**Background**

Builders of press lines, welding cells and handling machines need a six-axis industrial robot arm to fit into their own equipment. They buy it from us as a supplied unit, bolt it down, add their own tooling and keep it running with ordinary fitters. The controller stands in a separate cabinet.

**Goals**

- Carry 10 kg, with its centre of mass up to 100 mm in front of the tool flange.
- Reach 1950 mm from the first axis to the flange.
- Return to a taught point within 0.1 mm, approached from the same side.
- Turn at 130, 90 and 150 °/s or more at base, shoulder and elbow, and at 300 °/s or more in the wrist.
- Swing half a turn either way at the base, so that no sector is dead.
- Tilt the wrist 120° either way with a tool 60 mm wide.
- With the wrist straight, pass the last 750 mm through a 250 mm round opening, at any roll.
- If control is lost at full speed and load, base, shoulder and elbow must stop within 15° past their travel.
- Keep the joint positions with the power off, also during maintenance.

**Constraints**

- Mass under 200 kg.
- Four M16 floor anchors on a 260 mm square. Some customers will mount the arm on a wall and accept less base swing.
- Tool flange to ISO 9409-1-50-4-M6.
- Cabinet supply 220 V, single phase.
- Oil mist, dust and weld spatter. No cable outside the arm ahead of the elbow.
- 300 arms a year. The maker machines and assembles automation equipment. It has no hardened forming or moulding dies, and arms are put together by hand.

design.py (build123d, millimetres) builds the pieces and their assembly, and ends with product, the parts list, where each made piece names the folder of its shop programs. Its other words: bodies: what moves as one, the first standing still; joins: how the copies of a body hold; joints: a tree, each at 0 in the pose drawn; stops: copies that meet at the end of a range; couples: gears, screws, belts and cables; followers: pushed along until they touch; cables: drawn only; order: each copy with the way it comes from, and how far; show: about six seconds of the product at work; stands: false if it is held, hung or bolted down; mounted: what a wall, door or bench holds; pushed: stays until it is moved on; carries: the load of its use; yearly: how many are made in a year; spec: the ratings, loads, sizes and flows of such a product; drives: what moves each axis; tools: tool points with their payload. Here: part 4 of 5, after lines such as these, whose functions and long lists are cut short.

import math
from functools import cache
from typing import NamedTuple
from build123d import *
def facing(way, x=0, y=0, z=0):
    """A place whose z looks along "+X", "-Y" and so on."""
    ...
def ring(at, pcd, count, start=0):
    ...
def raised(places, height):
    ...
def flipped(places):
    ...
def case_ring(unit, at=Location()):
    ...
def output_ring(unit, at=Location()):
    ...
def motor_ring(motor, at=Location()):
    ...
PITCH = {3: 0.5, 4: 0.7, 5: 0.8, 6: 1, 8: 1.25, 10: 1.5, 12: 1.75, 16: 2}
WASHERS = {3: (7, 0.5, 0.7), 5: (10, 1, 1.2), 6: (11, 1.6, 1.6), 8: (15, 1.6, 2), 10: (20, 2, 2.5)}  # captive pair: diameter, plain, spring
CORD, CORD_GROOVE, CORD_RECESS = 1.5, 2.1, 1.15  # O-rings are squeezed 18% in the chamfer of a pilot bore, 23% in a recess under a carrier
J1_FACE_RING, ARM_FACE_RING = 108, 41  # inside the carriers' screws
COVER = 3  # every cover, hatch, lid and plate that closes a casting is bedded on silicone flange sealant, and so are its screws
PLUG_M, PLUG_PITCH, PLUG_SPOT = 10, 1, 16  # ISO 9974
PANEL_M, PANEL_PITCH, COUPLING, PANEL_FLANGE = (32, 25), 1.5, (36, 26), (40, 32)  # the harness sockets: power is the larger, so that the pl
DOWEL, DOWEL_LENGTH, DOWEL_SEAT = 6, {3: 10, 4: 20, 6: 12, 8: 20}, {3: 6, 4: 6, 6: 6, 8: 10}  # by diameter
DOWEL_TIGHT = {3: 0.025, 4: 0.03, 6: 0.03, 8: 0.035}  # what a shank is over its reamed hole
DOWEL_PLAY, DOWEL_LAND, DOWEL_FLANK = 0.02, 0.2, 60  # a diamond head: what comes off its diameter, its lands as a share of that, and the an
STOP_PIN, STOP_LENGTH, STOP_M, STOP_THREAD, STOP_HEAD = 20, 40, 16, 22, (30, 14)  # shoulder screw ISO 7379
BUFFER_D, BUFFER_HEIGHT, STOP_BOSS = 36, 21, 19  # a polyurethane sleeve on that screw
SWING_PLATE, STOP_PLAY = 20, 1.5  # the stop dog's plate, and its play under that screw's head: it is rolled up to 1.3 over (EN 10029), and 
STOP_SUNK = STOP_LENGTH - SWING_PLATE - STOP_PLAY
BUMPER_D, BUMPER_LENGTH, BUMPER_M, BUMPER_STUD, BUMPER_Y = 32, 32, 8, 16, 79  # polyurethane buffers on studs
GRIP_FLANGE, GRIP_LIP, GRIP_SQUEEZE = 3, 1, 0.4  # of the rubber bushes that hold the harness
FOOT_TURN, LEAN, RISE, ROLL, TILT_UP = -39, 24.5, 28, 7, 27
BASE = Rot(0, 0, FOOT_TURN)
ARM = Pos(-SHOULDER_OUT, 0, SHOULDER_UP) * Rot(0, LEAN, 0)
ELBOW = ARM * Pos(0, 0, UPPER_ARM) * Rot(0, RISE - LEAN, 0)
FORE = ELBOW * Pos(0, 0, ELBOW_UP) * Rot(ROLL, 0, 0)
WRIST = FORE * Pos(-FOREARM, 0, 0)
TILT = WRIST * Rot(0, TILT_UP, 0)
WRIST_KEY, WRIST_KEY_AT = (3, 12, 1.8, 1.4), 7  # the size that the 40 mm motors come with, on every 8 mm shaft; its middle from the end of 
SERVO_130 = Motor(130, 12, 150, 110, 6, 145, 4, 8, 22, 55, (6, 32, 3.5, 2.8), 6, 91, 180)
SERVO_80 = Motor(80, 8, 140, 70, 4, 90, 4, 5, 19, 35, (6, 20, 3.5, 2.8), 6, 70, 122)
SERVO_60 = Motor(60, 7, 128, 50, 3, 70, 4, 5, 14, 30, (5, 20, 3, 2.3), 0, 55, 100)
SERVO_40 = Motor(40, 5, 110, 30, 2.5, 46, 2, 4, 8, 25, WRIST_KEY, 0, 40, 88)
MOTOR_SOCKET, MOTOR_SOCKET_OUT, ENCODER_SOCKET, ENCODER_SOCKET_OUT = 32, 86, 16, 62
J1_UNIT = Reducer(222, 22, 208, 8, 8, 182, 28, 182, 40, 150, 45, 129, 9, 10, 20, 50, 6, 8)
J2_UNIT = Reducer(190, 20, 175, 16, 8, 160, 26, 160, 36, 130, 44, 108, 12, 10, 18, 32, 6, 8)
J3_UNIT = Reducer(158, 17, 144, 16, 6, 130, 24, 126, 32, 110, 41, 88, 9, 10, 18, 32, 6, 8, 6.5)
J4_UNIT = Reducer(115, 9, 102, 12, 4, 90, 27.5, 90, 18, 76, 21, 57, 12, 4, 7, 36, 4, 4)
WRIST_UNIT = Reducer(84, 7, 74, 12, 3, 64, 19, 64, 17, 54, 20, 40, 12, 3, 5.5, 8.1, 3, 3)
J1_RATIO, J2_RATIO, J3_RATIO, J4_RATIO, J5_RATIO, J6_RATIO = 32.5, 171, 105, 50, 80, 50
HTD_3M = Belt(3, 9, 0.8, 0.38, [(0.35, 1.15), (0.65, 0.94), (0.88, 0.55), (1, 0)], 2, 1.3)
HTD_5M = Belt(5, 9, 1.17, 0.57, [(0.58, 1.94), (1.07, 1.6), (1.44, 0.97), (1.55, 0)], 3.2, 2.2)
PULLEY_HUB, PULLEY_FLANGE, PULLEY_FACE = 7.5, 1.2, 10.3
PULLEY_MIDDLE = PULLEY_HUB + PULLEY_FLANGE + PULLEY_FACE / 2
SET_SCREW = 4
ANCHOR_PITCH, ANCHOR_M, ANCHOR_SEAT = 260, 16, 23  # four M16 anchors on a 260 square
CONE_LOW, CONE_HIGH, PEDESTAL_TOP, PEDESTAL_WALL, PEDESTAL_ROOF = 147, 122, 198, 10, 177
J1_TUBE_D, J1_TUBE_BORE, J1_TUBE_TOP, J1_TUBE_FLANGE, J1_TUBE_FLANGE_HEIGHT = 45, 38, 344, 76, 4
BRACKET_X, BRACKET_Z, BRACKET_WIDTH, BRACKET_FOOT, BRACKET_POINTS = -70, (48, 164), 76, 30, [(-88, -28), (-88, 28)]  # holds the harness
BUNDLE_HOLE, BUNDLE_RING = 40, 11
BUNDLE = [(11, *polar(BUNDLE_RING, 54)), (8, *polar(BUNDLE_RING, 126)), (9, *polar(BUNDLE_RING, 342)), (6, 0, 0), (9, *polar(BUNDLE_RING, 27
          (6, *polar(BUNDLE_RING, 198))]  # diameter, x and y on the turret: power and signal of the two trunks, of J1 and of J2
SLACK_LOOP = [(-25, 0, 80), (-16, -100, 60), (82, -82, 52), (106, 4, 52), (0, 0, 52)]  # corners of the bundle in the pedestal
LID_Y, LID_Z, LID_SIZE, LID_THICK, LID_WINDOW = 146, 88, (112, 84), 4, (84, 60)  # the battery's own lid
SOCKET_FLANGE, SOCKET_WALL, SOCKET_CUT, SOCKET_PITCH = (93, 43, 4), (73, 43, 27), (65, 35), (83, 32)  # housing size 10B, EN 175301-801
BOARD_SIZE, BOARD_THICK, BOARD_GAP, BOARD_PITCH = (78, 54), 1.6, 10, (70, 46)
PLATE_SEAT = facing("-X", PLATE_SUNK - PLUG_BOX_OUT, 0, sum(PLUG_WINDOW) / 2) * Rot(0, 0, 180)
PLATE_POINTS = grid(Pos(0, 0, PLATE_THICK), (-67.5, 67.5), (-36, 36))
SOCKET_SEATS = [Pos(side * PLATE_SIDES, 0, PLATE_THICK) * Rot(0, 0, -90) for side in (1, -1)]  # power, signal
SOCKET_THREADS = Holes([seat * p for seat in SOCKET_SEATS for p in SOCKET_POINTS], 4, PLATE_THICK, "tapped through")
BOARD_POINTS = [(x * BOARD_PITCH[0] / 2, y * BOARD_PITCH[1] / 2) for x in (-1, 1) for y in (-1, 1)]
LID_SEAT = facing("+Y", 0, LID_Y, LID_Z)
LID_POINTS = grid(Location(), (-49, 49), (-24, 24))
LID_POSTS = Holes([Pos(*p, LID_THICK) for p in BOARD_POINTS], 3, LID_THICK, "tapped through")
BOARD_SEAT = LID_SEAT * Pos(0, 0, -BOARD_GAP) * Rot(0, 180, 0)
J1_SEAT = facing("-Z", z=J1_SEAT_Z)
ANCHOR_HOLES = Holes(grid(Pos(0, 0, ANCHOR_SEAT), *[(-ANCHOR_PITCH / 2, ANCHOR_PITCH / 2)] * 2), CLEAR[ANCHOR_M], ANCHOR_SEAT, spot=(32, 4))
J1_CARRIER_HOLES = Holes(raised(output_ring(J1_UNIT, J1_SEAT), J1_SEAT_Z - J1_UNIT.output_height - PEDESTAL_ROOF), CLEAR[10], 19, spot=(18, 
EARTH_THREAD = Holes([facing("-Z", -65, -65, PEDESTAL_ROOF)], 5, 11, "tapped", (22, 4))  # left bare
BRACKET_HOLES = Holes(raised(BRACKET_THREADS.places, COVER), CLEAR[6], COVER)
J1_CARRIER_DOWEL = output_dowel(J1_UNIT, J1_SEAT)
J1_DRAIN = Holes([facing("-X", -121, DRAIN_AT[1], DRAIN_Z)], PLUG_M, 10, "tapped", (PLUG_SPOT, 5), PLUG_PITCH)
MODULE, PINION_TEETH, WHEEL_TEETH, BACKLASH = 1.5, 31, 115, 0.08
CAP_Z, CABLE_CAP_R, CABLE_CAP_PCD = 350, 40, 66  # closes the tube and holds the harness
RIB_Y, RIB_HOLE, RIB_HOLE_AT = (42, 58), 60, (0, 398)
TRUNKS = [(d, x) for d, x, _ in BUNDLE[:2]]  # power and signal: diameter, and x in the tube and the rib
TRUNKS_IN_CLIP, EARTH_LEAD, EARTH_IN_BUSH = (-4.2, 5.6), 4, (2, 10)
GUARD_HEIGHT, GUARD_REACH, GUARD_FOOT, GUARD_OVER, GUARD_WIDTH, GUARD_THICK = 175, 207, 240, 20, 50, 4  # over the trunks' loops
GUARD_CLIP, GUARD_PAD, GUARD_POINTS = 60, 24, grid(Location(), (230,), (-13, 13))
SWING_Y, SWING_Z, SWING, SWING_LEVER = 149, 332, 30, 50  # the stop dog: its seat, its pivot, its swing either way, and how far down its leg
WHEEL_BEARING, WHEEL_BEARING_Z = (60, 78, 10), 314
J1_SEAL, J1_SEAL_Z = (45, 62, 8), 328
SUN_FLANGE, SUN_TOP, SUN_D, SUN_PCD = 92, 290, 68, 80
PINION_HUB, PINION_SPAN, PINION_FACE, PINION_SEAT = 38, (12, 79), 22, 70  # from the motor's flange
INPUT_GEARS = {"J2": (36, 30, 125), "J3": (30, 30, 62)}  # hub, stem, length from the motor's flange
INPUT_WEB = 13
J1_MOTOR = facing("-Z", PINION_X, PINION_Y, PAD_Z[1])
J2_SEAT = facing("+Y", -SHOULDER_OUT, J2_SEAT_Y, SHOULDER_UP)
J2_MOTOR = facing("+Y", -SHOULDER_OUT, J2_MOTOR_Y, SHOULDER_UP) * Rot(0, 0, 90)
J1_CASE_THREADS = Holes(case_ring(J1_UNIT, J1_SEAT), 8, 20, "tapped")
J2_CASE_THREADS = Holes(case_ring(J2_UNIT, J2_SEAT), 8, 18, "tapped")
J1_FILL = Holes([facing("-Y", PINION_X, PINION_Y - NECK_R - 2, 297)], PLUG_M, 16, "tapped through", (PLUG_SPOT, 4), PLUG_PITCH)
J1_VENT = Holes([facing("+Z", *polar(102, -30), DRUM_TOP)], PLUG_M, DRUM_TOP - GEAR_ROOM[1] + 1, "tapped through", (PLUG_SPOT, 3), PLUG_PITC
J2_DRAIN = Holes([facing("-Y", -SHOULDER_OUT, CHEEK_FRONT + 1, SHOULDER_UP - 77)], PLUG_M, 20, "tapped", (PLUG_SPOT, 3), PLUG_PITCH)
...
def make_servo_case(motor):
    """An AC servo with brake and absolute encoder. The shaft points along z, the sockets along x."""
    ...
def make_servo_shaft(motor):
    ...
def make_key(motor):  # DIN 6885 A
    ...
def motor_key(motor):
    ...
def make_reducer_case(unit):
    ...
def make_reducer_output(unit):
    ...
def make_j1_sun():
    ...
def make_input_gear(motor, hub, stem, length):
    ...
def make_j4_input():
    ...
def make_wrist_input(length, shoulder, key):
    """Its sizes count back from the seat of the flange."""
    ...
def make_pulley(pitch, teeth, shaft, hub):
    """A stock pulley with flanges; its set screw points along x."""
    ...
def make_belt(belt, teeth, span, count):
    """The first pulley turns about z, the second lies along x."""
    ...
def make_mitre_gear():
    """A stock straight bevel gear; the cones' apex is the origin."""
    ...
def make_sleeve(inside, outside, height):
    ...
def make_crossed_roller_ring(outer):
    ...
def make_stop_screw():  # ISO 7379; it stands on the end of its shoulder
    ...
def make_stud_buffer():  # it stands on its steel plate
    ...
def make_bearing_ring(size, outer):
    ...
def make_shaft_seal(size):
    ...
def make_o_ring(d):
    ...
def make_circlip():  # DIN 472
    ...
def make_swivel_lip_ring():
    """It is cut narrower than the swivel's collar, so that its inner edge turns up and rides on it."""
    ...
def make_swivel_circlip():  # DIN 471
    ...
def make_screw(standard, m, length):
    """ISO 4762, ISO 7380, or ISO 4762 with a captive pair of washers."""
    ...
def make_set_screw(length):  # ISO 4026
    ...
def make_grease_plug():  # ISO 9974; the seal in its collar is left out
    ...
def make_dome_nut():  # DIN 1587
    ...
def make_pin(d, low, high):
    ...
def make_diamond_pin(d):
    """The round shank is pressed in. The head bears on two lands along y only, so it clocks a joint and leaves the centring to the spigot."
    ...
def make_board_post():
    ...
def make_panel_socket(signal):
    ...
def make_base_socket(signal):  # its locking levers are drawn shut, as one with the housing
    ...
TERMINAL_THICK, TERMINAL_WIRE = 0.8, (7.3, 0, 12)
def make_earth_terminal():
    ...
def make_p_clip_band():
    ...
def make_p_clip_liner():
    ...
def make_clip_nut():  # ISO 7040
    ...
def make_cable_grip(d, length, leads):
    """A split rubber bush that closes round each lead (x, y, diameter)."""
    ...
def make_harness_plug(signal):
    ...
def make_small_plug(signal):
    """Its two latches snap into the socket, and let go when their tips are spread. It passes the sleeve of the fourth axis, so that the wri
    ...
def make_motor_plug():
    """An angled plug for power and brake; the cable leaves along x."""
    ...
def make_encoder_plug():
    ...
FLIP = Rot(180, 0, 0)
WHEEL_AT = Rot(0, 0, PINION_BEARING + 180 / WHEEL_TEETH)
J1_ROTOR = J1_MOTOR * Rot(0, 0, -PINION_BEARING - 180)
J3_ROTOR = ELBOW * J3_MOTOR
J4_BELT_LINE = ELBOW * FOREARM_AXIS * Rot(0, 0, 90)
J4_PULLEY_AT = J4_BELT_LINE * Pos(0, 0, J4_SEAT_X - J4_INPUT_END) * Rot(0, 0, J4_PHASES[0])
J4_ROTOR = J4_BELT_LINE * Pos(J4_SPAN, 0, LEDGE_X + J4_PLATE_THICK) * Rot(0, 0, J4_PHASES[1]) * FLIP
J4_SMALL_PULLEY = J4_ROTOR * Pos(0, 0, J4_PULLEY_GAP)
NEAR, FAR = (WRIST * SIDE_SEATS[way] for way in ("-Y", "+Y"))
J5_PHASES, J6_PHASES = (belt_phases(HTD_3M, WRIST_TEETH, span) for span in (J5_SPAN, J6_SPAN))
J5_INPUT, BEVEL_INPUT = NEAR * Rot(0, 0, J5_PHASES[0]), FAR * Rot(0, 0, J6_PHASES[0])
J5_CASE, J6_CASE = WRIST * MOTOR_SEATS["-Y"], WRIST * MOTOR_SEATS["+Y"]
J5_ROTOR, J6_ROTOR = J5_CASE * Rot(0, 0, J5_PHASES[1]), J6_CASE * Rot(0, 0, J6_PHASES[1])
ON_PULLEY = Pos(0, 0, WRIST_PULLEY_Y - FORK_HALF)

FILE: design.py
ON_BELT = ON_PULLEY * Pos(0, 0, PULLEY_MIDDLE - HTD_3M.width / 2)
BEVEL_AT = BEVEL_INPUT * Pos(0, 0, -FORK_HALF)
J6_INPUT = TILT * facing("-X") * Rot(0, 0, 180 / MITRE_TEETH - J6_PHASES[0] + TILT_UP)
TRUNNION_AT = TILT * facing("+Y")
PLATE_AT = BASE * PLATE_SEAT
POWER_PLUGS = [at * facing("+X", MOTOR_SOCKET_OUT, 0, -SERVO_130.power_at) * Rot(0, 0, turn) for at, turn in ((J1_MOTOR, 130), (J2_MOTOR, 90))]
ENCODER_PLUGS = [at * facing("+X", ENCODER_SOCKET_OUT, 0, -SERVO_130.signal_at) * Rot(0, 0, turn) for at, turn in ((J1_MOTOR, 90), (J2_MOTOR, 0))]
BASE_SOCKETS = [PLATE_AT * seat for seat in SOCKET_SEATS]
LID_AT = BASE * LID_SEAT
HARNESS_SOCKETS = [ELBOW * socket.places[0] for socket in ELBOW_SOCKETS]
EARTHS = [BASE * EARTH_THREAD.places[0] * Rot(0, 0, 180), TURRET_EARTH.places[0] * Rot(0, 0, 180), ARM * ARM_EARTH.places[0] * Rot(0, 0, 90)]
WINDOW_AT = ARM * WINDOW_FACE.at
GREASE_PORTS = [*J1_FILL.places, *J1_VENT.places, *[ARM * port.places[0] for port in HUB_PORTS], *J2_DRAIN.places, ELBOW * J3_DRAIN.places[0], BASE * J1_DRAIN.places[0]]

GUARDS = [J2_GUARD, ELBOW * J3_GUARD]
CLIPS = [WINDOW_AT, *[at * Pos(GUARD_CLIP, 0, GUARD_HEIGHT) * Rot(0, 0, 90) for at in GUARDS]]
STOP_SCREWS = J1_STOP_SEATS.places
STUD_BUFFERS = [*J2_STOP_SEATS, *[ELBOW * seat for seat in J3_STOP_SEATS]]
SWING_AT = facing("+Y", 0, SWING_Y + STOP_PLAY / 2, SWING_Z)
CABLE_CAP_AT = Pos(0, 0, CAP_Z)
TONGUE_GRIP = ELBOW * J4_LEDGE * Pos(0, -J4_SPAN, J4_PLATE_THICK)
SMALL_MOTORS = [(J3_ROTOR, SERVO_80), (ELBOW * J4_MOTOR, SERVO_60), (J5_CASE, SERVO_40), (J6_CASE, SERVO_40)]
SMALL_PLUGS = [[at * small_socket(motor, signal) for at, motor in SMALL_MOTORS] for signal in (False, True)]
J5_INPUT_AT, J6_INPUT_AT = J5_INPUT * Pos(0, 0, -ADAPTER_DEPTH) * FLIP, J6_INPUT * Pos(0, 0, -J6_SEAT_X)
WRIST_KEYS = [at * motor_key(SERVO_40) for at in (J5_ROTOR, J6_ROTOR, J5_INPUT, BEVEL_INPUT)] + [at * key_place(WRIST_SHAFT, WRIST_KEY, MITRE_KEY_AT) for at in (BEVEL_AT, J6_INPUT)]
ANCHORS = [BASE * p for p in ANCHOR_HOLES.places]
DOWELS = {  # each is pressed into the first piece, with its lands square to the line to the spigot: body, piece, frame and hole
    "Dowel": [("forearm", "J4 ring", FORE * RING_SEAT, RING_DOWEL), ("forearm", "Wrist fork", WRIST, FORK_DOWEL), ("turret", "Turret", Location(), J1_CASE_DOWEL),
              ("turret", "Turret", Location(), J2_CASE_DOWEL), ("elbow", "Elbow housing", ELBOW, J3_CASE_DOWEL)],
    "Carrier dowel": [("base", "Pedestal", BASE, J1_CARRIER_DOWEL), ("upper arm", "Upper arm", ARM, J2_CARRIER_DOWEL), ("upper arm", "Upper arm", ARM, J3_CARRIER_DOWEL)],
    "J4 dowel": [("elbow", "Elbow housing", ELBOW, J4_CASE_DOWEL), ("forearm", "J4 ring", FORE * RING_SEAT, J4_OUTPUT_DOWEL)],
    "Wrist dowel": [("forearm", "Wrist fork", WRIST, CHEEK_DOWEL), ("forearm", "J5 adapter", NEAR, J5_CASE_DOWEL), ("tilting body", "Tilting body", TILT, J5_OUTPUT_DOWEL),
                    ("tilting body", "Tilting body", TILT, J6_CASE_DOWEL), ("tool flange", "Tool flange", TILT * J6_SEAT, J6_OUTPUT_DOWEL)],
}
HUB_COVERS_AT = [ARM * face.at for face in HUB_FACES]
RIB_GRIP = facing("+Y", RIB_HOLE_AT[0], RIB_Y[1], RIB_HOLE_AT[1])
FORK_GRIP = WRIST * FORK_REAR * Pos(0, 0, -FORK_PILOT_DEPTH)
PEAR_AT = ELBOW * facing("-Y", 0, PEAR_Y, 0)
IN_GROOVE = Pos(0, 0, CORD / 2)


def on_carrier(at, unit):
    return at * Pos(0, 0, unit.output_height + CORD_RECESS / 2)


def beside(line, offset):
    """The corners of a cable that keeps its place in a bundle, which runs along the line."""
    ways = [(b - a).normalized() for a, b in zip(line, line[1:])]
    corners = [line[0] + offset]
    for at, before, after in zip(line[1:], ways, ways[1:] + ways[-1:]):
        corners.append(corners[-1] + before * (at - corners[-1]).dot(before + after) / before.dot(before + after))
    return corners


BUNDLE_LINE = [(BASE * Pos(p)).position for p in ((0, 0, CAP_Z), *SLACK_LOOP[::-1], (BRACKET_X, 0, SLACK_LOOP[0][2]))]  # from the cap down to the bracket
BRACKET_GRIP = Plane(BUNDLE_LINE[-1], x_dir=beside(BUNDLE_LINE, Vector(1, 0, 0))[-1] - BUNDLE_LINE[-1], z_dir=BUNDLE_LINE[-2] - BUNDLE_LINE[-1]).location * Pos(0, 0, COVER)
BUNDLE_GRIPS = [BRACKET_GRIP, CABLE_CAP_AT * Pos(0, 0, COVER)]
HUB_LEADS, GROMMET = [(-x, 0, d) for d, x in TRUNKS], (SWIVEL_BORE + GRIP_SQUEEZE, SWIVEL_TOP - SWIVEL_LOW)
SET_SCREW_LENGTH = 4


def on_key(at, z, motor=SERVO_40):
    return at * facing("+X", motor.shaft / 2 - motor.key[2] + motor.key[0] + SET_SCREW_LENGTH, 0, z)


SET_SCREWS = [on_key(J4_SMALL_PULLEY, PULLEY_HUB / 2, SERVO_60),  # the keys carry the torque; these only keep the hubs in place
              *[on_key(at * ON_PULLEY, PULLEY_HUB / 2) for at in (J5_INPUT, BEVEL_INPUT, J5_ROTOR, J6_ROTOR)], *[on_key(at, MITRE_SCREW_AT) for at in (BEVEL_AT, J6_INPUT)]]


class Screws(NamedTuple):
    body: str
    frame: Location
    places: list
    lift: float  # of the head's seat above the place
    m: int
    length: int
    standard: str = "ISO4762"
    painted: bool = False


def motor_screws(body, at, motor, length):
    return Screws(body, at, flipped(motor_ring(motor)), motor.flange, motor.m, length)


def shaft_screw(body, at, seat):
    return Screws(body, at, [Location()], seat, 6, 25)


SCREWS = {  # cap screws are class 12.9, and all are set with thread locker
    "Connector plate screw": Screws("base", PLATE_AT, PLATE_POINTS, 0, 5, 12, "ISO7380", True),
    "Base socket screw": Screws("base", PLATE_AT, SOCKET_THREADS.places, SOCKET_FLANGE[2], 4, 8),
    "Earth screw": Screws("base", EARTHS[0], [Location()], TERMINAL_THICK, 5, 10),
    "Battery lid screw": Screws("base", LID_AT, LID_POINTS, LID_THICK, 5, 12, "ISO7380", True),
    "Bracket screw": Screws("base", BASE, BRACKET_HOLES.places, 0, 6, 12),
    "Cable cap screw": Screws("turret", CABLE_CAP_AT, CABLE_CAP_POINTS, COVER, 4, 8, "ISO7380", True),
    "Turret earth screw": Screws("turret", EARTHS[1], [Location()], TERMINAL_THICK, 5, 10),
    "Arm earth screw": Screws("upper arm", EARTHS[2], [Location()], TERMINAL_THICK, 5, 10),
    "J2 guard screw": Screws("turret", GUARDS[0], GUARD_POINTS, GUARD_THICK, 6, 16, "washers", True),
    "J3 guard screw": Screws("elbow", GUARDS[1], GUARD_POINTS, GUARD_THICK, 6, 16, "washers", True),
    "J2 clip screw": Screws("turret", CLIPS[1], [Pos(P_CLIP_HX, 0)], GUARD_THICK, 5, 16, "ISO7380", True),
    "J3 clip screw": Screws("elbow", CLIPS[2], [Pos(P_CLIP_HX, 0)], GUARD_THICK, 5, 16, "ISO7380", True),
    "Belt hatch screw": Screws("elbow", ELBOW, BELT_HATCH_THREADS.places, COVER, 4, 10, "ISO7380", True),
    "Draw screw": Screws("elbow", ELBOW, DRAW_HOLE.places, 0, 4, 30, painted=True),
    "Tooling hole screw": Screws("elbow", ELBOW, TOOLING_HOLES.places, 0, 6, 10, "ISO7380", True),
    "Fork top screw": Screws("forearm", WRIST, FORK_TOP_THREADS.places, 0, 4, 8, painted=True),
    "Board screw": Screws("base", BASE * BOARD_SEAT, [Pos(*p) for p in BOARD_POINTS], BOARD_THICK, 3, 6),
    "J1 carrier screw": Screws("base", BASE, J1_CARRIER_HOLES.places, 0, 10, 35),
    "J1 tube screw": Screws("base", BASE, J1_TUBE_HOLES.places, 0, 4, 12),
    "J1 case screw": Screws("turret", Location(), J1_CASE_THREADS.places, J1_UNIT.flange_height, 8, 40),
    "Centre gear screw": Screws("J1 centre gear", WHEEL_AT, WHEEL_HOLES.places, 0, 5, 25),
    "J1 shaft screw": shaft_screw("J1 rotor", J1_ROTOR, PINION_SEAT),
    "J1 motor screw": motor_screws("turret", J1_MOTOR, SERVO_130, 25),
    "J2 case screw": Screws("turret", Location(), J2_CASE_THREADS.places, J2_UNIT.flange_height, 8, 35),
    "J2 shaft screw": shaft_screw("J2 rotor", J2_MOTOR, SERVO_130.shaft_length + INPUT_WEB),
    "J2 motor screw": motor_screws("turret", J2_MOTOR, SERVO_130, 25),
    "J2 carrier screw": Screws("upper arm", ARM, J2_CARRIER_HOLES.places, 0, 10, 40, "washers"),
    "J3 carrier screw": Screws("upper arm", ARM, J3_CARRIER_HOLES.places, 0, 10, 45, "washers"),
    "Arm cover screw": Screws("upper arm", ARM, HUB_THREADS.places + WINDOW_THREADS.places, COVER, 4, 10, "ISO7380", True),
    "Clip screw": Screws("upper arm", WINDOW_AT, [Pos(P_CLIP_HX, 0)], COVER, 5, 12, "ISO7380", True),
    "J3 case screw": Screws("elbow", ELBOW, J3_CASE_THREADS.places, J3_UNIT.flange_height - J3_UNIT.sunk, 6, 25),
    "J3 shaft screw": shaft_screw("J3 rotor", J3_ROTOR, SERVO_80.shaft_length + INPUT_WEB),
    "J3 motor screw": motor_screws("elbow", J3_ROTOR, SERVO_80, 16),
    "Side cover screw": Screws("elbow", ELBOW, PEAR_THREADS.places, COVER, 4, 12, "ISO7380", True),
    "Rear cover screw": Screws("elbow", ELBOW * REAR_SEAT, REAR_COVER_HOLES.places, 0, 4, 20, painted=True),
    "Belt port screw": Screws("elbow", ELBOW, BELT_PORT.places, 0, 8, 16, "washers", True),
    "J4 case screw": Screws("elbow", ELBOW * J4_SEAT, J4_HOUSING_HOLES.places, 0, 4, 35),
    "J4 pulley screw": Screws("J4 input", J4_PULLEY_AT, J4_PULLEY_HOLES.places, 0, 3, 10),
    "J4 motor screw": motor_screws("elbow", ELBOW * J4_MOTOR, SERVO_60, 12),
    "J4 plate screw": Screws("elbow", ELBOW, LEDGE_THREADS.places, J4_PLATE_THICK, 5, 20, "washers"),
    "J4 ring screw": Screws("forearm", FORE * RING_SEAT, RING_HOLES.places, 0, 4, 40),
    "Sleeve screw": Screws("forearm", FORE * RING_SEAT, SLEEVE_HOLES.places, 0, 3, 8),
    "Tube screw": Screws("forearm", FORE, flipped(TUBE_REAR_HOLES.places), TUBE_FLANGE, 8, 30, "washers", True),
    "Wrist screw": Screws("forearm", FORE, flipped(TUBE_FRONT_HOLES.places), TUBE_END_FLANGE, 8, 30, "washers", True),
    "J5 case screw": Screws("forearm", WRIST * J5_SEAT, case_ring(WRIST_UNIT), WRIST_UNIT.flange_height, 3, 16),
    "J5 adapter screw": Screws("forearm", NEAR, CHEEK_FLANGE_HOLES["-Y"].places, 0, 4, 12),
    "Bearing seat screw": Screws("forearm", FAR, CHEEK_FLANGE_HOLES["+Y"].places, 0, 4, 12),
    "J5 motor screw": motor_screws("forearm", J5_CASE, SERVO_40, 10),
    "J6 motor screw": motor_screws("forearm", J6_CASE, SERVO_40, 10),
    "J5 plate screw": Screws("forearm", J5_CASE, WRIST_PLATE_POINTS, WRIST_PLATE_THICK, 4, 12),
    "J6 plate screw": Screws("forearm", J6_CASE, WRIST_PLATE_POINTS, WRIST_PLATE_THICK, 4, 12),
    "J5 cover screw": Screws("forearm", NEAR, SIDE_COVER_HOLES.places, 0, 4, 16, painted=True),
    "J6 cover screw": Screws("forearm", FAR, SIDE_COVER_HOLES.places, 0, 4, 16, painted=True),
    "Top hatch screw": Screws("forearm", WRIST, HATCH_THREADS["+Z"].places, COVER, 6, 16, "washers", True),
    "Bottom hatch screw": Screws("forearm", WRIST, HATCH_THREADS["-Z"].places, COVER, 6, 16, "washers", True),
    "J5 output screw": Screws("tilting body", TILT, output_ring(WRIST_UNIT, J5_SEAT), J5_OUTPUT_HOLES.depth, 3, 12, "washers"),
    "Trunnion screw": Screws("tilting body", TRUNNION_AT, TRUNNION_HOLES.places, 0, 4, 12),
    "J6 case screw": Screws("tilting body", TILT, J6_CASE_THREADS.places, WRIST_UNIT.flange_height, 3, 16),
    "Tool flange screw": Screws("tool flange", TILT * J6_SEAT, TOOL_SCREW_HOLES.places, 0, 3, 12),
}


def screws(name):
    one = SCREWS[name]
    return [one.frame * place * make_screw(one.standard, one.m, one.length) for place in raised(one.places, one.lift)]


def dowels(name):
    return [at * hole.places[0] * Pos(0, 0, -hole.depth) * make_diamond_pin(hole.d) for _, _, at, hole in DOWELS[name]]


def copies(piece, places):
    return [place * piece for place in places]


if __name__ == "__main__":
    assembly = Compound(children=[
        BASE * make_pedestal(),  # Pedestal-1
        *copies(make_pin(ANCHOR_M, -ANCHOR_SEAT, 16), ANCHORS),  # Anchor stud
        *copies(make_dome_nut(), ANCHORS),  # Dome nut
        PLATE_AT * make_connector_plate(),  # Connector plate-1
        BASE_SOCKETS[0] * make_base_socket(False),  # Base socket-1
        BASE_SOCKETS[1] * make_base_socket(True),  # Base signal socket-1
        *copies(make_earth_terminal(), EARTHS),  # Earth terminal
        HARNESS_SOCKETS[0] * make_panel_socket(False),  # Harness power socket-1
        HARNESS_SOCKETS[1] * make_panel_socket(True),  # Harness socket-1
        BASE * make_harness_bracket(),  # Harness bracket-1
        *copies(make_cable_grip(BUNDLE_HOLE + GRIP_SQUEEZE, COVER, [(x, y, d) for d, x, y in BUNDLE]), BUNDLE_GRIPS),  # Bundle grip
        LID_AT * make_battery_lid(),  # Battery lid-1
        *copies(make_board_post(), [LID_AT * p for p in flipped(raised(LID_POSTS.places, -LID_THICK))]),  # Board post
        BASE * BOARD_SEAT * make_battery_board(),  # Battery board-1
        BASE * make_j1_cable_tube(),  # J1 cable tube-1
        BASE * make_j1_tube_liner(),  # J1 tube liner-1
        BASE * J1_SEAT * make_reducer_output(J1_UNIT),  # J1 reducer carrier-1
        on_carrier(J1_SEAT, J1_UNIT) * make_o_ring(J1_FACE_RING),  # J1 carrier O-ring-1
        Pos(0, 0, PEDESTAL_ROOF) * IN_GROOVE * make_o_ring(J1_TUBE_D),  # J1 tube O-ring-1
        J1_SEAT * make_reducer_case(J1_UNIT),  # J1 reducer case-1
        WHEEL_AT * make_j1_sun(),  # J1 reducer sun-1
        WHEEL_AT * make_j1_centre_gear(),  # J1 centre gear-1
        Pos(0, 0, WHEEL_BEARING_Z) * make_bearing_ring(WHEEL_BEARING, False),  # Centre gear bearing inner-1
        Pos(0, 0, WHEEL_BEARING_Z) * make_bearing_ring(WHEEL_BEARING, True),  # Centre gear bearing outer-1
        facing("-Z", z=J1_SEAL_Z + J1_SEAL[2]) * make_shaft_seal(J1_SEAL),  # J1 lip seal-1
        J1_SEAT * FLIP * IN_GROOVE * make_o_ring(J1_UNIT.body),  # J1 reducer O-ring-1
        make_turret(),  # Turret-1
        CABLE_CAP_AT * make_j1_cable_cap(),  # J1 cable cap-1
        SWING_AT * make_j1_stop_dog(),  # J1 stop dog-1
        *copies(make_stop_screw(), STOP_SCREWS),  # Stop screw
        *copies(make_sleeve(STOP_PIN, BUFFER_D, BUFFER_HEIGHT), raised(STOP_SCREWS[:-1], STOP_SUNK)),  # Stop buffer
        *copies(make_stud_buffer(), STUD_BUFFERS),  # Stud buffer
        *copies(make_loop_guard(), GUARDS),  # Loop guard
        RIB_GRIP * make_cable_grip(RIB_HOLE - 2, RIB_Y[1] - RIB_Y[0], [(x - RIB_HOLE_AT[0], 0, d) for d, x in TRUNKS]),  # Turret cable grip-1
        *copies(make_grease_plug(), GREASE_PORTS),  # Grease plug
        *copies(make_servo_case(SERVO_130), (J1_MOTOR, J2_MOTOR)),  # Large motor
        *copies(make_servo_shaft(SERVO_130), (J1_ROTOR, J2_MOTOR)),  # Large motor shaft
        *copies(make_key(SERVO_130), [at * motor_key(SERVO_130) for at in (J1_ROTOR, J2_MOTOR)]),  # Large motor key
        *copies(make_o_ring(SERVO_130.spigot), (J1_MOTOR * IN_GROOVE, J2_MOTOR * IN_GROOVE)),  # Large motor O-ring
        *copies(make_motor_plug(), POWER_PLUGS),  # Power plug
        *copies(make_encoder_plug(), ENCODER_PLUGS),  # Encoder plug
        J1_ROTOR * make_j1_pinion(),  # J1 pinion-1
        J2_MOTOR * make_input_gear(SERVO_130, *INPUT_GEARS["J2"]),  # J2 reducer input gear-1
        J2_SEAT * make_reducer_case(J2_UNIT),  # J2 reducer case-1
        J2_SEAT * FLIP * IN_GROOVE * make_o_ring(J2_UNIT.body),  # J2 reducer O-ring-1
        ARM * ARM_J2 * make_reducer_output(J2_UNIT),  # J2 reducer carrier-1
        ARM * make_upper_arm(),  # Upper arm-1
        *copies(make_o_ring(ARM_FACE_RING), (on_carrier(ARM * ARM_J2, J2_UNIT), on_carrier(ARM * ARM_J3, J3_UNIT))),  # Arm O-ring
        HUB_COVERS_AT[0] * make_shoulder_hub_cover(),  # Shoulder hub cover-1
        HUB_COVERS_AT[1] * make_elbow_hub_cover(),  # Elbow hub cover-1
        WINDOW_AT * make_arm_window_cover(),  # Arm window cover-1
        *copies(make_p_clip_band(), flipped(CLIPS)),  # P-clip band
        *copies(make_p_clip_liner(), flipped(CLIPS)),  # P-clip liner
        *copies(make_clip_nut(), [at * Pos(P_CLIP_HX, 0, -CLIP_LEGS) * FLIP for at in CLIPS]),  # Clip nut
        *copies(make_cable_swivel(), HUB_COVERS_AT),  # Cable swivel
        *copies(make_swivel_circlip(), raised(HUB_COVERS_AT, SWIVEL_SLOT[0])),  # Swivel circlip
        *copies(make_swivel_lip_ring(), raised(HUB_COVERS_AT, COVER)),  # Swivel lip ring
        HUB_COVERS_AT[0] * Pos(0, 0, SWIVEL_TOP) * make_cable_grip(*GROMMET, [*HUB_LEADS, (*EARTH_IN_BUSH, EARTH_LEAD)]),  # Shoulder grommet-1
        HUB_COVERS_AT[1] * Pos(0, 0, SWIVEL_TOP) * make_cable_grip(*GROMMET, HUB_LEADS),  # Grommet-1
        ARM * ARM_J3 * make_reducer_output(J3_UNIT),  # J3 reducer carrier-1
        ELBOW * J3_SEAT * make_reducer_case(J3_UNIT),  # J3 reducer case-1
        ELBOW * J3_SEAT * FLIP * IN_GROOVE * make_o_ring(J3_UNIT.body),  # J3 reducer O-ring-1
        J3_ROTOR * make_input_gear(SERVO_80, *INPUT_GEARS["J3"]),  # J3 reducer input gear-1
        J3_ROTOR * make_servo_case(SERVO_80),  # J3 motor-1
        J3_ROTOR * make_servo_shaft(SERVO_80),  # J3 motor shaft-1
        J3_ROTOR * motor_key(SERVO_80) * make_key(SERVO_80),  # J3 motor key-1
        J3_ROTOR * IN_GROOVE * make_o_ring(SERVO_80.spigot),  # J3 motor O-ring-1
        ELBOW * make_elbow_housing(),  # Elbow housing-1
        PEAR_AT * make_elbow_side_cover(),  # Elbow side cover-1
        ELBOW * REAR_SEAT * make_elbow_rear_cover(),  # Elbow rear cover-1
        ELBOW * BELT_HATCH_SEAT * make_j4_belt_hatch(),  # J4 belt hatch-1
        HARNESS_SOCKETS[0] * make_harness_plug(False),  # Harness power plug-1
        HARNESS_SOCKETS[1] * make_harness_plug(True),  # Harness plug-1
        *copies(make_small_plug(False), SMALL_PLUGS[0]),  # Small power plug

        *copies(make_small_plug(True), SMALL_PLUGS[1]),  # Small encoder plug
        TONGUE_GRIP * make_cable_grip(TONGUE_HOLE + GRIP_SQUEEZE, J4_PLATE_THICK, [(*at, WRIST_LEAD) for at in SLEEVE_LEADS]),  # Elbow cable grip-1
        ELBOW * J4_SEAT * make_j4_housing(),  # J4 housing-1
        ELBOW * J4_SEAT * Pos(0, 0, J4_BEARING_Z[0]) * make_crossed_roller_ring(True),  # J4 bearing outer-1
        FORE * RING_SEAT * Pos(0, 0, J4_BEARING_Z[0]) * make_crossed_roller_ring(False),  # J4 bearing inner-1
        ELBOW * J4_SEAT * make_j4_bearing_nut(),  # J4 bearing nut-1
        FORE * RING_SEAT * make_j4_thrust_disc(),  # J4 thrust disc-1
        FORE * RING_SEAT * Pos(0, 0, DISC_FRONT) * make_sleeve(*J4_SHIM),  # J4 shim-1
        ELBOW * J4_SEAT * make_reducer_case(J4_UNIT),  # J4 reducer case-1
        FORE * RING_SEAT * make_reducer_output(J4_UNIT),  # J4 reducer output-1
        J4_PULLEY_AT * FLIP * Pos(0, 0, -J4_INPUT_END) * make_j4_input(),  # J4 reducer input-1
        J4_PULLEY_AT * make_j4_pulley(),  # J4 pulley-1
        ELBOW * J4_LEDGE * make_j4_motor_plate(),  # J4 motor plate-1
        ELBOW * J4_MOTOR * make_servo_case(SERVO_60),  # J4 motor-1
        J4_ROTOR * make_servo_shaft(SERVO_60),  # J4 motor shaft-1
        J4_ROTOR * motor_key(SERVO_60) * make_key(SERVO_60),  # J4 motor key-1
        J4_SMALL_PULLEY * make_pulley(HTD_5M.pitch, J4_TEETH[1], SERVO_60.shaft, 28),  # J4 motor pulley-1
        J4_BELT_LINE * Pos(0, 0, J4_BELT_X - HTD_5M.width / 2) * make_belt(HTD_5M, J4_TEETH, J4_SPAN, J4_BELT_TEETH),  # J4 belt-1
        FORE * RING_SEAT * make_j4_ring(),  # J4 ring-1
        FORE * RING_SEAT * make_j4_cable_sleeve(),  # J4 cable sleeve-1
        FORE * make_forearm_tube(),  # Forearm tube-1
        *dowels("Dowel"),  # Dowel
        *dowels("Carrier dowel"),  # Carrier dowel
        *dowels("J4 dowel"),  # J4 dowel
        *dowels("Wrist dowel"),  # Wrist dowel
        WRIST * make_wrist_fork(),  # Wrist fork-1
        FORK_GRIP * make_cable_grip(TUBE_BORE, FORK_END - FORK_PILOT_DEPTH - FORK_ROOM_X[1], [(*at, WRIST_LEAD) for at in WRIST_LEADS]),  # Wrist cable grip-1
        *copies(make_wrist_side_cover(), (NEAR, FAR)),  # Wrist side cover
        *copies(make_wrist_hatch(), [WRIST * face.at for face in HATCH_FACES.values()]),  # Wrist hatch
        *copies(make_wrist_motor_plate(), (J5_CASE, J6_CASE)),  # Wrist motor plate
        *copies(make_servo_case(SERVO_40), (J5_CASE, J6_CASE)),  # Wrist motor
        *copies(make_servo_shaft(SERVO_40), (J5_ROTOR, J6_ROTOR)),  # Wrist motor shaft
        *copies(make_key(SERVO_40), WRIST_KEYS),  # Wrist key
        *copies(make_pulley(HTD_3M.pitch, WRIST_TEETH[1], WRIST_SHAFT, WRIST_HUBS[1]), (J5_ROTOR * ON_PULLEY, J6_ROTOR * ON_PULLEY)),  # Wrist motor pulley
        *copies(make_pulley(HTD_3M.pitch, WRIST_TEETH[0], WRIST_SHAFT, WRIST_HUBS[0]), (J5_INPUT * ON_PULLEY, BEVEL_INPUT * ON_PULLEY)),  # Wrist pulley
        NEAR * ON_BELT * make_belt(HTD_3M, WRIST_TEETH, J5_SPAN, WRIST_BELT_TEETH[0]),  # J5 belt-1
        FAR * ON_BELT * make_belt(HTD_3M, WRIST_TEETH, J6_SPAN, WRIST_BELT_TEETH[1]),  # J6 belt-1
        NEAR * make_j5_adapter(),  # J5 adapter-1
        WRIST * J5_SEAT * make_reducer_case(WRIST_UNIT),  # J5 reducer case-1
        TILT * J5_SEAT * make_reducer_output(WRIST_UNIT),  # J5 reducer output-1
        J5_INPUT_AT * make_wrist_input(*[y + J5_SEAT_Y for y in (SHAFT_END, WRIST_PULLEY_Y, SHAFT_KEYS[1])]),  # J5 reducer input-1
        FAR * make_j5_bearing_seat(),  # J5 bearing seat-1
        FAR * Pos(0, 0, CAP_LOW) * make_bearing_ring(TRUNNION_BEARING, True),  # Trunnion bearing outer-1
        FAR * Pos(0, 0, CAP_LOW) * make_bearing_ring(TRUNNION_BEARING, False),  # Trunnion bearing inner-1
        TILT * make_tilting_body(),  # Tilting body-1
        TRUNNION_AT * make_trunnion(),  # Trunnion-1
        *copies(make_bearing_ring(SHAFT_BEARING, True), [TRUNNION_AT * Pos(0, 0, y) for y in SHAFT_BEARING_Y]),  # Shaft bearing outer
        *copies(make_bearing_ring(SHAFT_BEARING, False), [TRUNNION_AT * Pos(0, 0, y) for y in SHAFT_BEARING_Y]),  # Shaft bearing inner
        TRUNNION_AT * Pos(0, 0, CIRCLIP_Y + 0.05) * make_circlip(),  # Circlip-1
        BEVEL_AT * make_bevel_shaft(),  # Bevel shaft-1
        *copies(make_mitre_gear(), (BEVEL_AT, J6_INPUT)),  # Mitre gear
        *copies(make_sleeve(*SHIM), raised((BEVEL_AT, J6_INPUT), MITRE_BACK)),  # Mitre shim
        TILT * J6_SEAT * make_reducer_case(WRIST_UNIT),  # J6 reducer case-1
        TILT * J6_SEAT * make_reducer_output(WRIST_UNIT),  # J6 reducer output-1
        J6_INPUT_AT * make_wrist_input(*[-J6_SEAT_X - x for x in (SHAFT_TIP, MITRE_SHOULDER, MITRE_KEY_AT)]),  # J6 reducer input-1
        TILT * J6_SEAT * make_tool_flange(),  # Tool flange-1
        *copies(make_set_screw(SET_SCREW_LENGTH), SET_SCREWS),  # Set screw
        *screws("Connector plate screw"),  # Connector plate screw
        *screws("Base socket screw"),  # Base socket screw
        *screws("Earth screw"),  # Earth screw
        *screws("Battery lid screw"),  # Battery lid screw
        *screws("Bracket screw"),  # Bracket screw
        *screws("Cable cap screw"),  # Cable cap screw
        *screws("Turret earth screw"),  # Turret earth screw
        *screws("Arm earth screw"),  # Arm earth screw
        *screws("J2 guard screw"),  # J2 guard screw
        *screws("J3 guard screw"),  # J3 guard screw
        *screws("J2 clip screw"),  # J2 clip screw
        *screws("J3 clip screw"),  # J3 clip screw
        *screws("Belt hatch screw"),  # Belt hatch screw
        *screws("Draw screw"),  # Draw screw
        *screws("Tooling hole screw"),  # Tooling hole screw
        *screws("Fork top screw"),  # Fork top screw
        *screws("Board screw"),  # Board screw
        *screws("J1 carrier screw"),  # J1 carrier screw
        *screws("J1 tube screw"),  # J1 tube screw
        *screws("J1 case screw"),  # J1 case screw
        *screws("Centre gear screw"),  # Centre gear screw
        *screws("J1 shaft screw"),  # J1 shaft screw
        *screws("J1 motor screw"),  # J1 motor screw
        *screws("J2 case screw"),  # J2 case screw
        *screws("J2 shaft screw"),  # J2 shaft screw
        *screws("J2 motor screw"),  # J2 motor screw
        *screws("J2 carrier screw"),  # J2 carrier screw
        *screws("J3 carrier screw"),  # J3 carrier screw
        *screws("Arm cover screw"),  # Arm cover screw
        *screws("Clip screw"),  # Clip screw
        *screws("J3 case screw"),  # J3 case screw
        *screws("J3 shaft screw"),  # J3 shaft screw
        *screws("J3 motor screw"),  # J3 motor screw
        *screws("Side cover screw"),  # Side cover screw
        *screws("Rear cover screw"),  # Rear cover screw
        *screws("Belt port screw"),  # Belt port screw
        *screws("J4 case screw"),  # J4 case screw
        *screws("J4 pulley screw"),  # J4 pulley screw
        *screws("J4 motor screw"),  # J4 motor screw
        *screws("J4 plate screw"),  # J4 plate screw
        *screws("J4 ring screw"),  # J4 ring screw
        *screws("Sleeve screw"),  # Sleeve screw
        *screws("Tube screw"),  # Tube screw
        *screws("Wrist screw"),  # Wrist screw
        *screws("J5 case screw"),  # J5 case screw
        *screws("J5 adapter screw"),  # J5 adapter screw
        *screws("Bearing seat screw"),  # Bearing seat screw
        *screws("J5 motor screw"),  # J5 motor screw
        *screws("J6 motor screw"),  # J6 motor screw
        *screws("J5 plate screw"),  # J5 plate screw
        *screws("J6 plate screw"),  # J6 plate screw
        *screws("J5 cover screw"),  # J5 cover screw
        *screws("J6 cover screw"),  # J6 cover screw
        *screws("Top hatch screw"),  # Top hatch screw
        *screws("Bottom hatch screw"),  # Bottom hatch screw
        *screws("J5 output screw"),  # J5 output screw
        *screws("Trunnion screw"),  # Trunnion screw
        *screws("J6 case screw"),  # J6 case screw
        *screws("Tool flange screw"),  # Tool flange screw
    ])


# ---------------------------------------------------------------- the product

ORANGE = "#f9a61a paint"
P_CLIP = f"P-clip {P_CLIP_D} mm, band {P_CLIP_W} wide, rubber-lined steel, M5"


def point(frame, *xyz):
    return [round(v, 3) for v in (frame * Pos(*xyz)).position]


def heading(frame, *xyz):
    return [round(v, 6) for v in ((frame * Pos(*xyz)).position - frame.position).normalized()]


def made(folder, material, finish=ORANGE, threads=()):
    return {"folder": folder, "material": material, "finish": finish, **({"threads": list(threads)} if threads else {})}


def bought(name, material, finish, grams, threads=()):
    return {"bought": name, "material": material, "finish": finish, "grams": grams, **({"threads": list(threads)} if threads else {})}


def threads(places, d, depth, male=False, pitch=0):
    return [{"male": male, "d": d, "pitch": pitch or PITCH[d], "from": point(p, 0, 0, 0), "to": point(p, 0, 0, -depth)} for p in places]


def reducer(joint, name, unit, grams, output, extra, case_finish="grey steel", extra_threads=()):
    return {f"{joint} reducer case": bought(name, "alloy steel", case_finish, grams[0]),
            f"{joint} reducer {output}": bought(name, "alloy steel", "bright steel", grams[1], threads(output_ring(unit), unit.output_m, unit.output_thread)),
            f"{joint} reducer {extra}": bought(name, "alloy steel", "bright steel", grams[2], extra_threads)}


def servo(piece, rating, motor, grams):
    name = f"AC servo motor {motor.side} mm, 220 V {rating}, with oil seal, 24 V brake and absolute encoder"
    sockets = (threads([facing("+X", MOTOR_SOCKET_OUT, 0, -motor.power_at)], MOTOR_SOCKET, 13, True, 1.5)
               + threads([facing("+X", ENCODER_SOCKET_OUT, 0, -motor.signal_at)], ENCODER_SOCKET, 10, True, 1)) if motor == SERVO_130 else ()
    end = threads([Pos(0, 0, motor.shaft_length)], motor.end_thread, 18) if motor.end_thread else ()
    key = {"Wrist key" if motor == SERVO_40 else f"{piece} key": bought(f"parallel key DIN6885 A {motor.key[0]} x {motor.key[0]} x {motor.key[1]}, steel C45", "steel C45", "bright steel", round(0.0075 * motor.key[0] ** 2 * motor.key[1], 1))}
    return {piece: bought(name, "steel", "black paint", grams[0], sockets), f"{piece} shaft": bought(name, "steel", "bright steel", grams[1], end), **key}


def bearing(piece, name, grams):
    return {f"{piece} {side}": bought(name, "bearing steel", "ground steel", g) for side, g in zip(("outer", "inner"), grams)}


def stock_pulley(belt, teeth, shaft, hub, grams):
    keyway_depth = (SERVO_60.key if belt == HTD_5M else WRIST_KEY)[3]
    return bought(f"timing pulley HTD {belt.pitch}M, {teeth} teeth, {belt.width} mm belt, bore {shaft} with keyway", "aluminium 6061", "aluminium", grams,
                  threads([facing("+X", hub / 2, 0, PULLEY_HUB / 2)], SET_SCREW, (hub - shaft) / 2 - keyway_depth))


def stock_belt(belt, teeth):
    name = f"timing belt round-tooth {belt.pitch} mm, {belt.width} wide, endless, {belt.pitch * teeth} long, {teeth} teeth"
    return {**bought(name, "rubber", "black rubber", round(0.007 * belt.pitch ** 2 * teeth, 1)), "flexible": True}


def harness_pair(piece, signal, contacts, grams):
    m, coupling = PANEL_M[signal], COUPLING[signal]
    return {f"{piece} socket": bought(f"circular panel socket M{m}, keyed, {contacts}", "zinc", "black paint", grams[0],
                                      threads([Location()], m, 12, True, PANEL_PITCH) + threads([Pos(0, 0, 16)], coupling, 12, True, 1)),
            f"{piece} plug": bought(f"circular cable plug, keyed, {contacts}", "zinc", "black paint", grams[1], threads([facing("-Z", z=6)], coupling, 10, pitch=1))}


def diamond_pin(d):
    return bought(f"diamond locating pin {d} x {DOWEL_LENGTH[d]}, hardened, shank {d + DOWEL_TIGHT[d]:g}, head {d - DOWEL_PLAY:g}", "steel", "ground steel", round(d ** 2 * DOWEL_LENGTH[d] / 190, 1))


def screw_piece(one):
    finish = ORANGE if one.painted else "blackened steel"
    if one.standard != "washers":
        return {"bought": f"{one.standard} M{one.m}x{one.length}", "finish": finish}
    shank = one.length - sum(WASHERS[one.m][1:])
    return bought(f"socket cap screw M{one.m}x{one.length} 12.9 with captive spring and plain washers", "alloy steel", finish, round(one.m ** 2 * (one.length + 3 * one.m) / 165, 1), threads([Location()], one.m, shank, True))


def numbered(name, *numbers):
    return [f"{name}-{k}" for k in numbers or range(1, len(SCREWS[name].places) + 1)]


def one_each(*names):
    return [name if name[-1].isdigit() and "-" in name[-3:] else f"{name}-1" for name in names]


PIECES = {  # the foundry delivers all A356 castings in temper T6
    "Pedestal": made("pedestal", "ductile iron"),
    "Connector plate": made("connector_plate", "mild steel S235"),
    "Battery board": made("battery_board", "FR4", "green plastic"),
    "J1 cable tube": made("j1_cable_tube", "steel C45", "blackened steel"),
    "Turret": made("turret", "ductile iron"),
    "J1 centre gear": made("j1_centre_gear", "alloy steel 42CrMo4", "bright steel"),
    "J1 pinion": made("j1_pinion", "alloy steel 42CrMo4", "bright steel"),
    "Upper arm": made("upper_arm", "aluminium A356"),
    "Shoulder hub cover": made("shoulder_hub_cover", "aluminium 5052-H32"),
    "Elbow hub cover": made("elbow_hub_cover", "aluminium 5052-H32"),
    "Cable swivel": made("cable_swivel", "acetal (POM)", "black plastic"),
    "Arm window cover": made("arm_window_cover", "aluminium 5052-H32"),
    "Elbow housing": made("elbow_housing", "aluminium A356"),
    "Elbow side cover": made("elbow_side_cover", "aluminium 5052-H32"),
    "Elbow rear cover": made("elbow_rear_cover", "aluminium A356"),
    "J4 housing": made("j4_housing", "steel C45", threads=threads([Pos(0, 0, J4_HOUSING_FRONT)], J4_NUT_M, J4_HOUSING_FRONT - J4_THREAD_START, pitch=J4_NUT_PITCH)),
    "J4 pulley": made("j4_pulley", "aluminium 6061-T6", "aluminium"),
    "J4 motor plate": made("j4_motor_plate", "mild steel S235", "zinc steel"),
    "J4 ring": made("j4_ring", "steel C45", "blackened steel"),
    "J4 cable sleeve": made("j4_cable_sleeve", "acetal (POM)", "white plastic"),
    "Forearm tube": made("forearm_tube", "aluminium A356"),
    "Wrist fork": made("wrist_fork", "aluminium A356"),
    "Wrist side cover": made("wrist_side_cover", "aluminium A356"),
    "Wrist hatch": made("wrist_hatch", "aluminium 5052-H32"),
    "Wrist motor plate": made("wrist_motor_plate", "mild steel S235", "zinc steel"),
    "J5 adapter": made("j5_adapter", "aluminium 6061-T6", "aluminium"),
    "J5 bearing seat": made("j5_bearing_seat", "aluminium 6061-T6", "aluminium"),
    "Tilting body": made("tilting_body", "aluminium A356"),
    "Trunnion": made("trunnion", "steel C45", "blackened steel"),
    "Bevel shaft": made("bevel_shaft", "alloy steel 42CrMo4", "bright steel"),
    "Tool flange": made("tool_flange", "steel C45", "nickel"),
    "Battery lid": made("battery_lid", "mild steel S235"),
    "Harness bracket": made("harness_bracket", "mild steel S235", "zinc steel"),
    "J1 tube liner": made("j1_tube_liner", "acetal (POM)", "white plastic"),
    "J1 cable cap": made("j1_cable_cap", "aluminium 5052-H32"),
    "J1 stop dog": made("j1_stop_dog", "mild steel S235"),
    "Loop guard": made("loop_guard", "mild steel S235"),
    "J4 belt hatch": made("j4_belt_hatch", "aluminium 5052-H32"),
    "J4 bearing nut": made("j4_bearing_nut", "steel C45", "blackened steel", threads([Pos(0, 0, J4_NUT_FRONT)], J4_NUT_M, J4_NUT_FRONT - J4_THREAD_START, True, J4_NUT_PITCH)),
    "J4 thrust disc": made("j4_thrust_disc", "steel C45", "blackened steel"),
    **reducer("J1", f"cycloidal reducer, hollow, size 50C, {J1_RATIO} to 1, 490 N m", J1_UNIT, (7000, 6700, 900), "carrier", "sun", extra_threads=threads(ring(Pos(0, 0, SUN_TOP), SUN_PCD, 6), 5, 12)),
    **reducer("J2", f"cycloidal reducer, size 80N, {J2_RATIO} to 1, 784 N m", J2_UNIT, (4000, 5300, 550), "carrier", "input gear"),
    **reducer("J3", f"cycloidal reducer, size 42N, {J3_RATIO} to 1, 412 N m", J3_UNIT, (2400, 3900, 200), "carrier", "input gear", ORANGE),
    **reducer("J4", f"strain wave reducer, size 25 with hollow input, {J4_RATIO} to 1, 39 N m", J4_UNIT, (1400, 450, 200), "output", "input", extra_threads=threads(ring(facing("-Z", z=J4_INPUT_END), J4_INPUT_PCD, 6), 3, 5.5)),
    **reducer("J5", f"strain wave reducer, size 17, high-torque series, with shaft input, {J5_RATIO} to 1, 29 N m, 56 at starts and stops", WRIST_UNIT, (590, 280, 75), "output", "input"),
    **reducer("J6", f"strain wave reducer, size 17 with shaft input, {J6_RATIO} to 1, 16 N m", WRIST_UNIT, (590, 280, 75), "output", "input"),
    **servo("Large motor", "2 kW 6.4 N m 3000 rpm", SERVO_130, (7300, 2200)),
    **servo("J3 motor", "1 kW 3.2 N m 3000 rpm", SERVO_80, (2600, 700)),
    **servo("J4 motor", "400 W 1.27 N m 3000 rpm, 5000 at most", SERVO_60, (1400, 350)),
    **servo("Wrist motor", "150 W 0.48 N m 3000 rpm, 6000 at most", SERVO_40, (660, 150)),
    **bearing("Centre gear bearing", "thin section bearing 60 x 78 x 10, radial, sealed", (60, 45)),
    **bearing("J4 bearing", "crossed roller bearing 80 x 120 x 16, split outer ring, sealed, 42.1 kN", (402, 298)),
    **bearing("Trunnion bearing", "thin section bearing 40 x 52 x 7, radial, sealed", (18, 14)),
    **bearing("Shaft bearing", "BEARING 6001", (14, 8)),  # sealed on both sides; the mitre gears' room is packed with grease, and closed with liquid sealant
    "J4 motor pulley": stock_pulley(HTD_5M, J4_TEETH[1], SERVO_60.shaft, 28, 42),
    "Wrist motor pulley": stock_pulley(HTD_3M, WRIST_TEETH[1], WRIST_SHAFT, WRIST_HUBS[1], 15),
    "Wrist pulley": stock_pulley(HTD_3M, WRIST_TEETH[0], WRIST_SHAFT, WRIST_HUBS[0], 24),
    "J4 belt": stock_belt(HTD_5M, J4_BELT_TEETH),
    "J5 belt": stock_belt(HTD_3M, WRIST_BELT_TEETH[0]),
    "J6 belt": stock_belt(HTD_3M, WRIST_BELT_TEETH[1]),
    "Mitre gear": bought(f"mitre gear module {MODULE}, {MITRE_TEETH} teeth, bore {WRIST_SHAFT} with keyway, hardened", "alloy steel", "blackened steel", 62, threads([facing("+X", MITRE_HUB / 2, 0, MITRE_SCREW_AT)], SET_SCREW, (MITRE_HUB - WRIST_SHAFT) / 2 - WRIST_KEY[3])),
    "Mitre shim": bought("shim ring DIN 988 8 x 14 x 0.5", "steel", "bright steel", 0.4),
    "J4 shim": bought("precision shim ring 80 x 90 x 0.5, from a set graded 0.35 to 0.65 in steps of 0.01", "steel", "bright steel", 5),
    "Circlip": bought("bore circlip DIN 472 28 x 1.2, groove 29.4 x 1.3", "spring steel", "blackened spring steel", 1.8) | {"flexible": True},
    "J1 lip seal": bought("rotary shaft seal 45 x 62 x 8, type A, nbr", "rubber NBR", "black rubber", 25),
    **{f"{name} O-ring": {"bought": f"ORING {d}x{CORD}", "material": "rubber NBR"} for name, d in
       (("J1 reducer", J1_UNIT.body), ("J2 reducer", J2_UNIT.body), ("J3 reducer", J3_UNIT.body), ("Large motor", SERVO_130.spigot), ("J3 motor", SERVO_80.spigot),
        ("J1 carrier", J1_FACE_RING), ("J1 tube", J1_TUBE_D), ("Arm", ARM_FACE_RING))},
    "Grease plug": bought("screw plug M10x1 ISO 9974, steel, with its seal in the collar, hexagon socket 5", "mild steel S235", ORANGE, 7, threads([Location()], PLUG_M, 8, True, PLUG_PITCH)),
    # The two grommets sit in swivels, so that the trunks twist all the way from a guard's clip to the clip in the arm.
    "Swivel circlip": bought(f"shaft circlip DIN 471 {SWIVEL_HOLE} x {SWIVEL_CLIP}, groove {SWIVEL_GROOVE[0]} x {SWIVEL_GROOVE[1]}", "spring steel", "blackened spring steel", 11) | {"flexible": True},
    "Swivel lip ring": bought(f"lip ring {SWIVEL_LIP[0]} x {SWIVEL_LIP[1]}, cut from soft rubber sheet {SWIVEL_LIP[2]} thick", "rubber NBR", "black rubber", 1.3),
    "Grommet": bought(f"split rubber bush for two cables, for a {SWIVEL_BORE} hole", "rubber NBR", "black rubber", 28),
    "Shoulder grommet": bought(f"split rubber bush for three cables, for a {SWIVEL_BORE} hole", "rubber NBR", "black rubber", 28),
    "Bundle grip": bought("split rubber bush for six cables", "rubber NBR", "black rubber", 9),
    "Elbow cable grip": bought(f"split rubber bush for four cables, for a {TONGUE_HOLE} hole", "rubber NBR", "black rubber", 5),
    "Stop screw": bought(f"shoulder screw ISO 7379 {STOP_PIN} x {STOP_LENGTH}, M{STOP_M}, 12.9", "alloy steel", "blackened steel", 200, threads([Location()], STOP_M, STOP_THREAD, True)),
    "Stop buffer": bought(f"polyurethane buffer sleeve {STOP_PIN} x {BUFFER_D} x {BUFFER_HEIGHT}, 90 Shore A", "TPU", "black rubber", 17),
    "Stud buffer": bought(f"polyurethane buffer {BUMPER_D} x {BUMPER_LENGTH}, 90 Shore A, on a steel plate with stud M{BUMPER_M} x {BUMPER_STUD}", "TPU", "#d9922b plastic", 48, threads([Location()], BUMPER_M, BUMPER_STUD, True)),
    **harness_pair("Harness power", False, "4 contacts 250 V 23 A, 15 contacts 250 V 13 A", (90, 120)),
    **harness_pair("Harness", True, "26 contacts, 50 V 3 A", (55, 70)),
    "Base socket": bought("heavy-duty panel connector, size 10B with two locking levers, keyed, crimped: 9 contacts 500 V 40 A, 9 contacts 250 V 10 A, and earth", "aluminium", "grey paint", 210),
    "Base signal socket": bought("heavy-duty panel connector, size 10B with two locking levers, keyed, crimped: 42 contacts 250 V 10 A, and earth", "aluminium", "grey paint", 190),
    "Small power plug": bought("motor plug with two latches, keyed, power and brake, 250 V 20 A", "PA6", "black plastic", 4),
    "Small encoder plug": bought("encoder plug with two latches, keyed, 7 contacts", "PA6", "black plastic", 3),
    "Earth terminal": bought("crimp ring terminal M5, angled, 1.5-2.5 mm2", "copper", "tin", 1.5),
    "P-clip band": bought(P_CLIP, "zinc steel", "zinc steel", 7.3),
    "P-clip liner": bought(P_CLIP, "rubber", "black rubber", 1.9) | {"flexible": True},
    "Clip nut": {"bought": "ISO7040 M5"},
    "Turret cable grip": bought("split rubber bush for two cables", "rubber NBR", "black rubber", 65),
    "Wrist cable grip": bought("split rubber bush for four cables", "rubber NBR", "black rubber", 75),
    "Power plug": bought("angled motor plug, keyed, power and brake, 250 V 46 A", "aluminium", "black paint", 190, threads([facing("-Z", z=-13)], MOTOR_SOCKET, 13, pitch=1.5)),
    "Encoder plug": bought("angled encoder plug, keyed, 10 contacts", "zinc", "black paint", 30, threads([facing("-Z", z=-10)], ENCODER_SOCKET, 10, pitch=1)),
    "Board post": bought("hexagon standoff M3 x 10, male and female", "brass", "brass", 2, threads([Location()], 3, LID_THICK, True) + threads([Pos(0, 0, BOARD_GAP)], 3, 6)),
    "Anchor stud": bought("anchor stud M16, the end that stands out of the floor", "steel", "zinc steel", 60, threads([Pos(0, 0, 16)], ANCHOR_M, 30, True, 2)),
    "Dome nut": {"bought": f"DIN1587 M{ANCHOR_M}", "finish": ORANGE},
    **{name: diamond_pin(pins[0][3].d) for name, pins in DOWELS.items()},
    "Set screw": {"bought": f"ISO4026 M{SET_SCREW}x{SET_SCREW_LENGTH}"},
    **{name: screw_piece(one) for name, one in SCREWS.items()},
}

BODIES = {
    "base": one_each("Pedestal"),
    "turret": one_each("Turret", "J1 reducer case", "Centre gear bearing outer", "J1 lip seal", "J1 reducer O-ring", "J2 reducer case", "J2 reducer O-ring", "Grease plug-5", "Turret cable grip",
                       "J1 cable cap", "Bundle grip-2", "Loop guard", "P-clip band-2", "P-clip liner-2", "Clip nut-2", "Earth terminal-2")
              + [copy for name in ("Large motor", "Large motor O-ring", "Power plug", "Encoder plug", "Grease plug") for copy in numbered(name, 1, 2)]
              + numbered("Stop screw", 1, 2, 3) + numbered("Stop buffer", 1, 2) + numbered("Stud buffer", 1, 2),
    "upper arm": one_each("Upper arm", "J2 reducer carrier", "J3 reducer carrier", "Shoulder hub cover", "Elbow hub cover", "Arm window cover", "Grease plug-3", "Grease plug-4",
                          "Arm O-ring", "Arm O-ring-2", "Swivel lip ring", "Swivel lip ring-2", "P-clip band", "P-clip liner", "Clip nut", "Earth terminal-3"),
    "elbow": one_each("Elbow housing", "Elbow side cover", "Elbow rear cover", "J3 reducer case", "J3 reducer O-ring", "J3 motor", "J3 motor O-ring", "J4 housing", "J4 reducer case", "J4 motor plate", "J4 motor", "J4 belt",
                      "Harness socket", "Harness power socket", "Harness plug", "Harness power plug", "Grease plug-6", "J4 bearing outer", "J4 bearing nut", "J4 belt hatch", "Elbow cable grip",
                      "Loop guard-2", "P-clip band-3", "P-clip liner-3", "Clip nut-3")
             + [*numbered("Stud buffer", 3, 4), *numbered("Small power plug", 1, 2), *numbered("Small encoder plug", 1, 2)],
    "forearm": one_each("Forearm tube", "J4 ring", "J4 reducer output", "J4 cable sleeve", "Wrist fork", "J5 adapter", "J5 reducer case", "J5 bearing seat", "Trunnion bearing outer", "J5 belt", "J6 belt", "Wrist cable grip",
                        "J4 bearing inner", "J4 thrust disc", "J4 shim")
               + [copy for name in ("Wrist side cover", "Wrist hatch", "Wrist motor plate", "Wrist motor") for copy in numbered(name, 1, 2)]
               + numbered("Small power plug", 3, 4) + numbered("Small encoder plug", 3, 4),
    "tilting body": one_each("Tilting body", "J5 reducer output", "Trunnion", "Trunnion bearing inner", "Shaft bearing outer", "Shaft bearing outer-2", "Circlip", "J6 reducer case"),
    "tool flange": one_each("Tool flange", "J6 reducer output"),
    "J1 centre gear": one_each("J1 centre gear", "J1 reducer sun", "Centre gear bearing inner"),
    "J1 rotor": one_each("Large motor shaft", "Large motor key", "J1 pinion"),
    "J2 rotor": one_each("Large motor shaft-2", "Large motor key-2", "J2 reducer input gear"),
    "J3 rotor": one_each("J3 motor shaft", "J3 motor key", "J3 reducer input gear"),
    "J4 input": one_each("J4 reducer input", "J4 pulley"),
    "J4 rotor": one_each("J4 motor shaft", "J4 motor key", "J4 motor pulley", "Set screw"),
    "J5 input": one_each("J5 reducer input", "Wrist pulley", "Set screw-2", "Wrist key-3"),
    "J5 rotor": one_each("Wrist motor shaft", "Wrist motor pulley", "Set screw-4", "Wrist key"),
    "J6 input": one_each("J6 reducer input", "Mitre gear-2", "Set screw-7", "Wrist key-6", "Mitre shim-2"),
    "bevel shaft": one_each("Bevel shaft", "Mitre gear", "Wrist pulley-2", "Shaft bearing inner", "Shaft bearing inner-2", "Set screw-3", "Set screw-6", "Wrist key-4", "Wrist key-5", "Mitre shim"),
    "J6 rotor": one_each("Wrist motor shaft-2", "Wrist motor pulley-2", "Set screw-5", "Wrist key-2"),
    "J1 stop dog": one_each("J1 stop dog"),
    "J2 swivel": one_each("Cable swivel", "Swivel circlip", "Shoulder grommet"),
    "J3 swivel": one_each("Cable swivel-2", "Swivel circlip-2", "Grommet"),
}
for name, one in SCREWS.items():
    BODIES[one.body] += numbered(name)
for name, pins in DOWELS.items():
    for k, (body, *_) in enumerate(pins):
        BODIES[body] += numbered(name, k + 1)
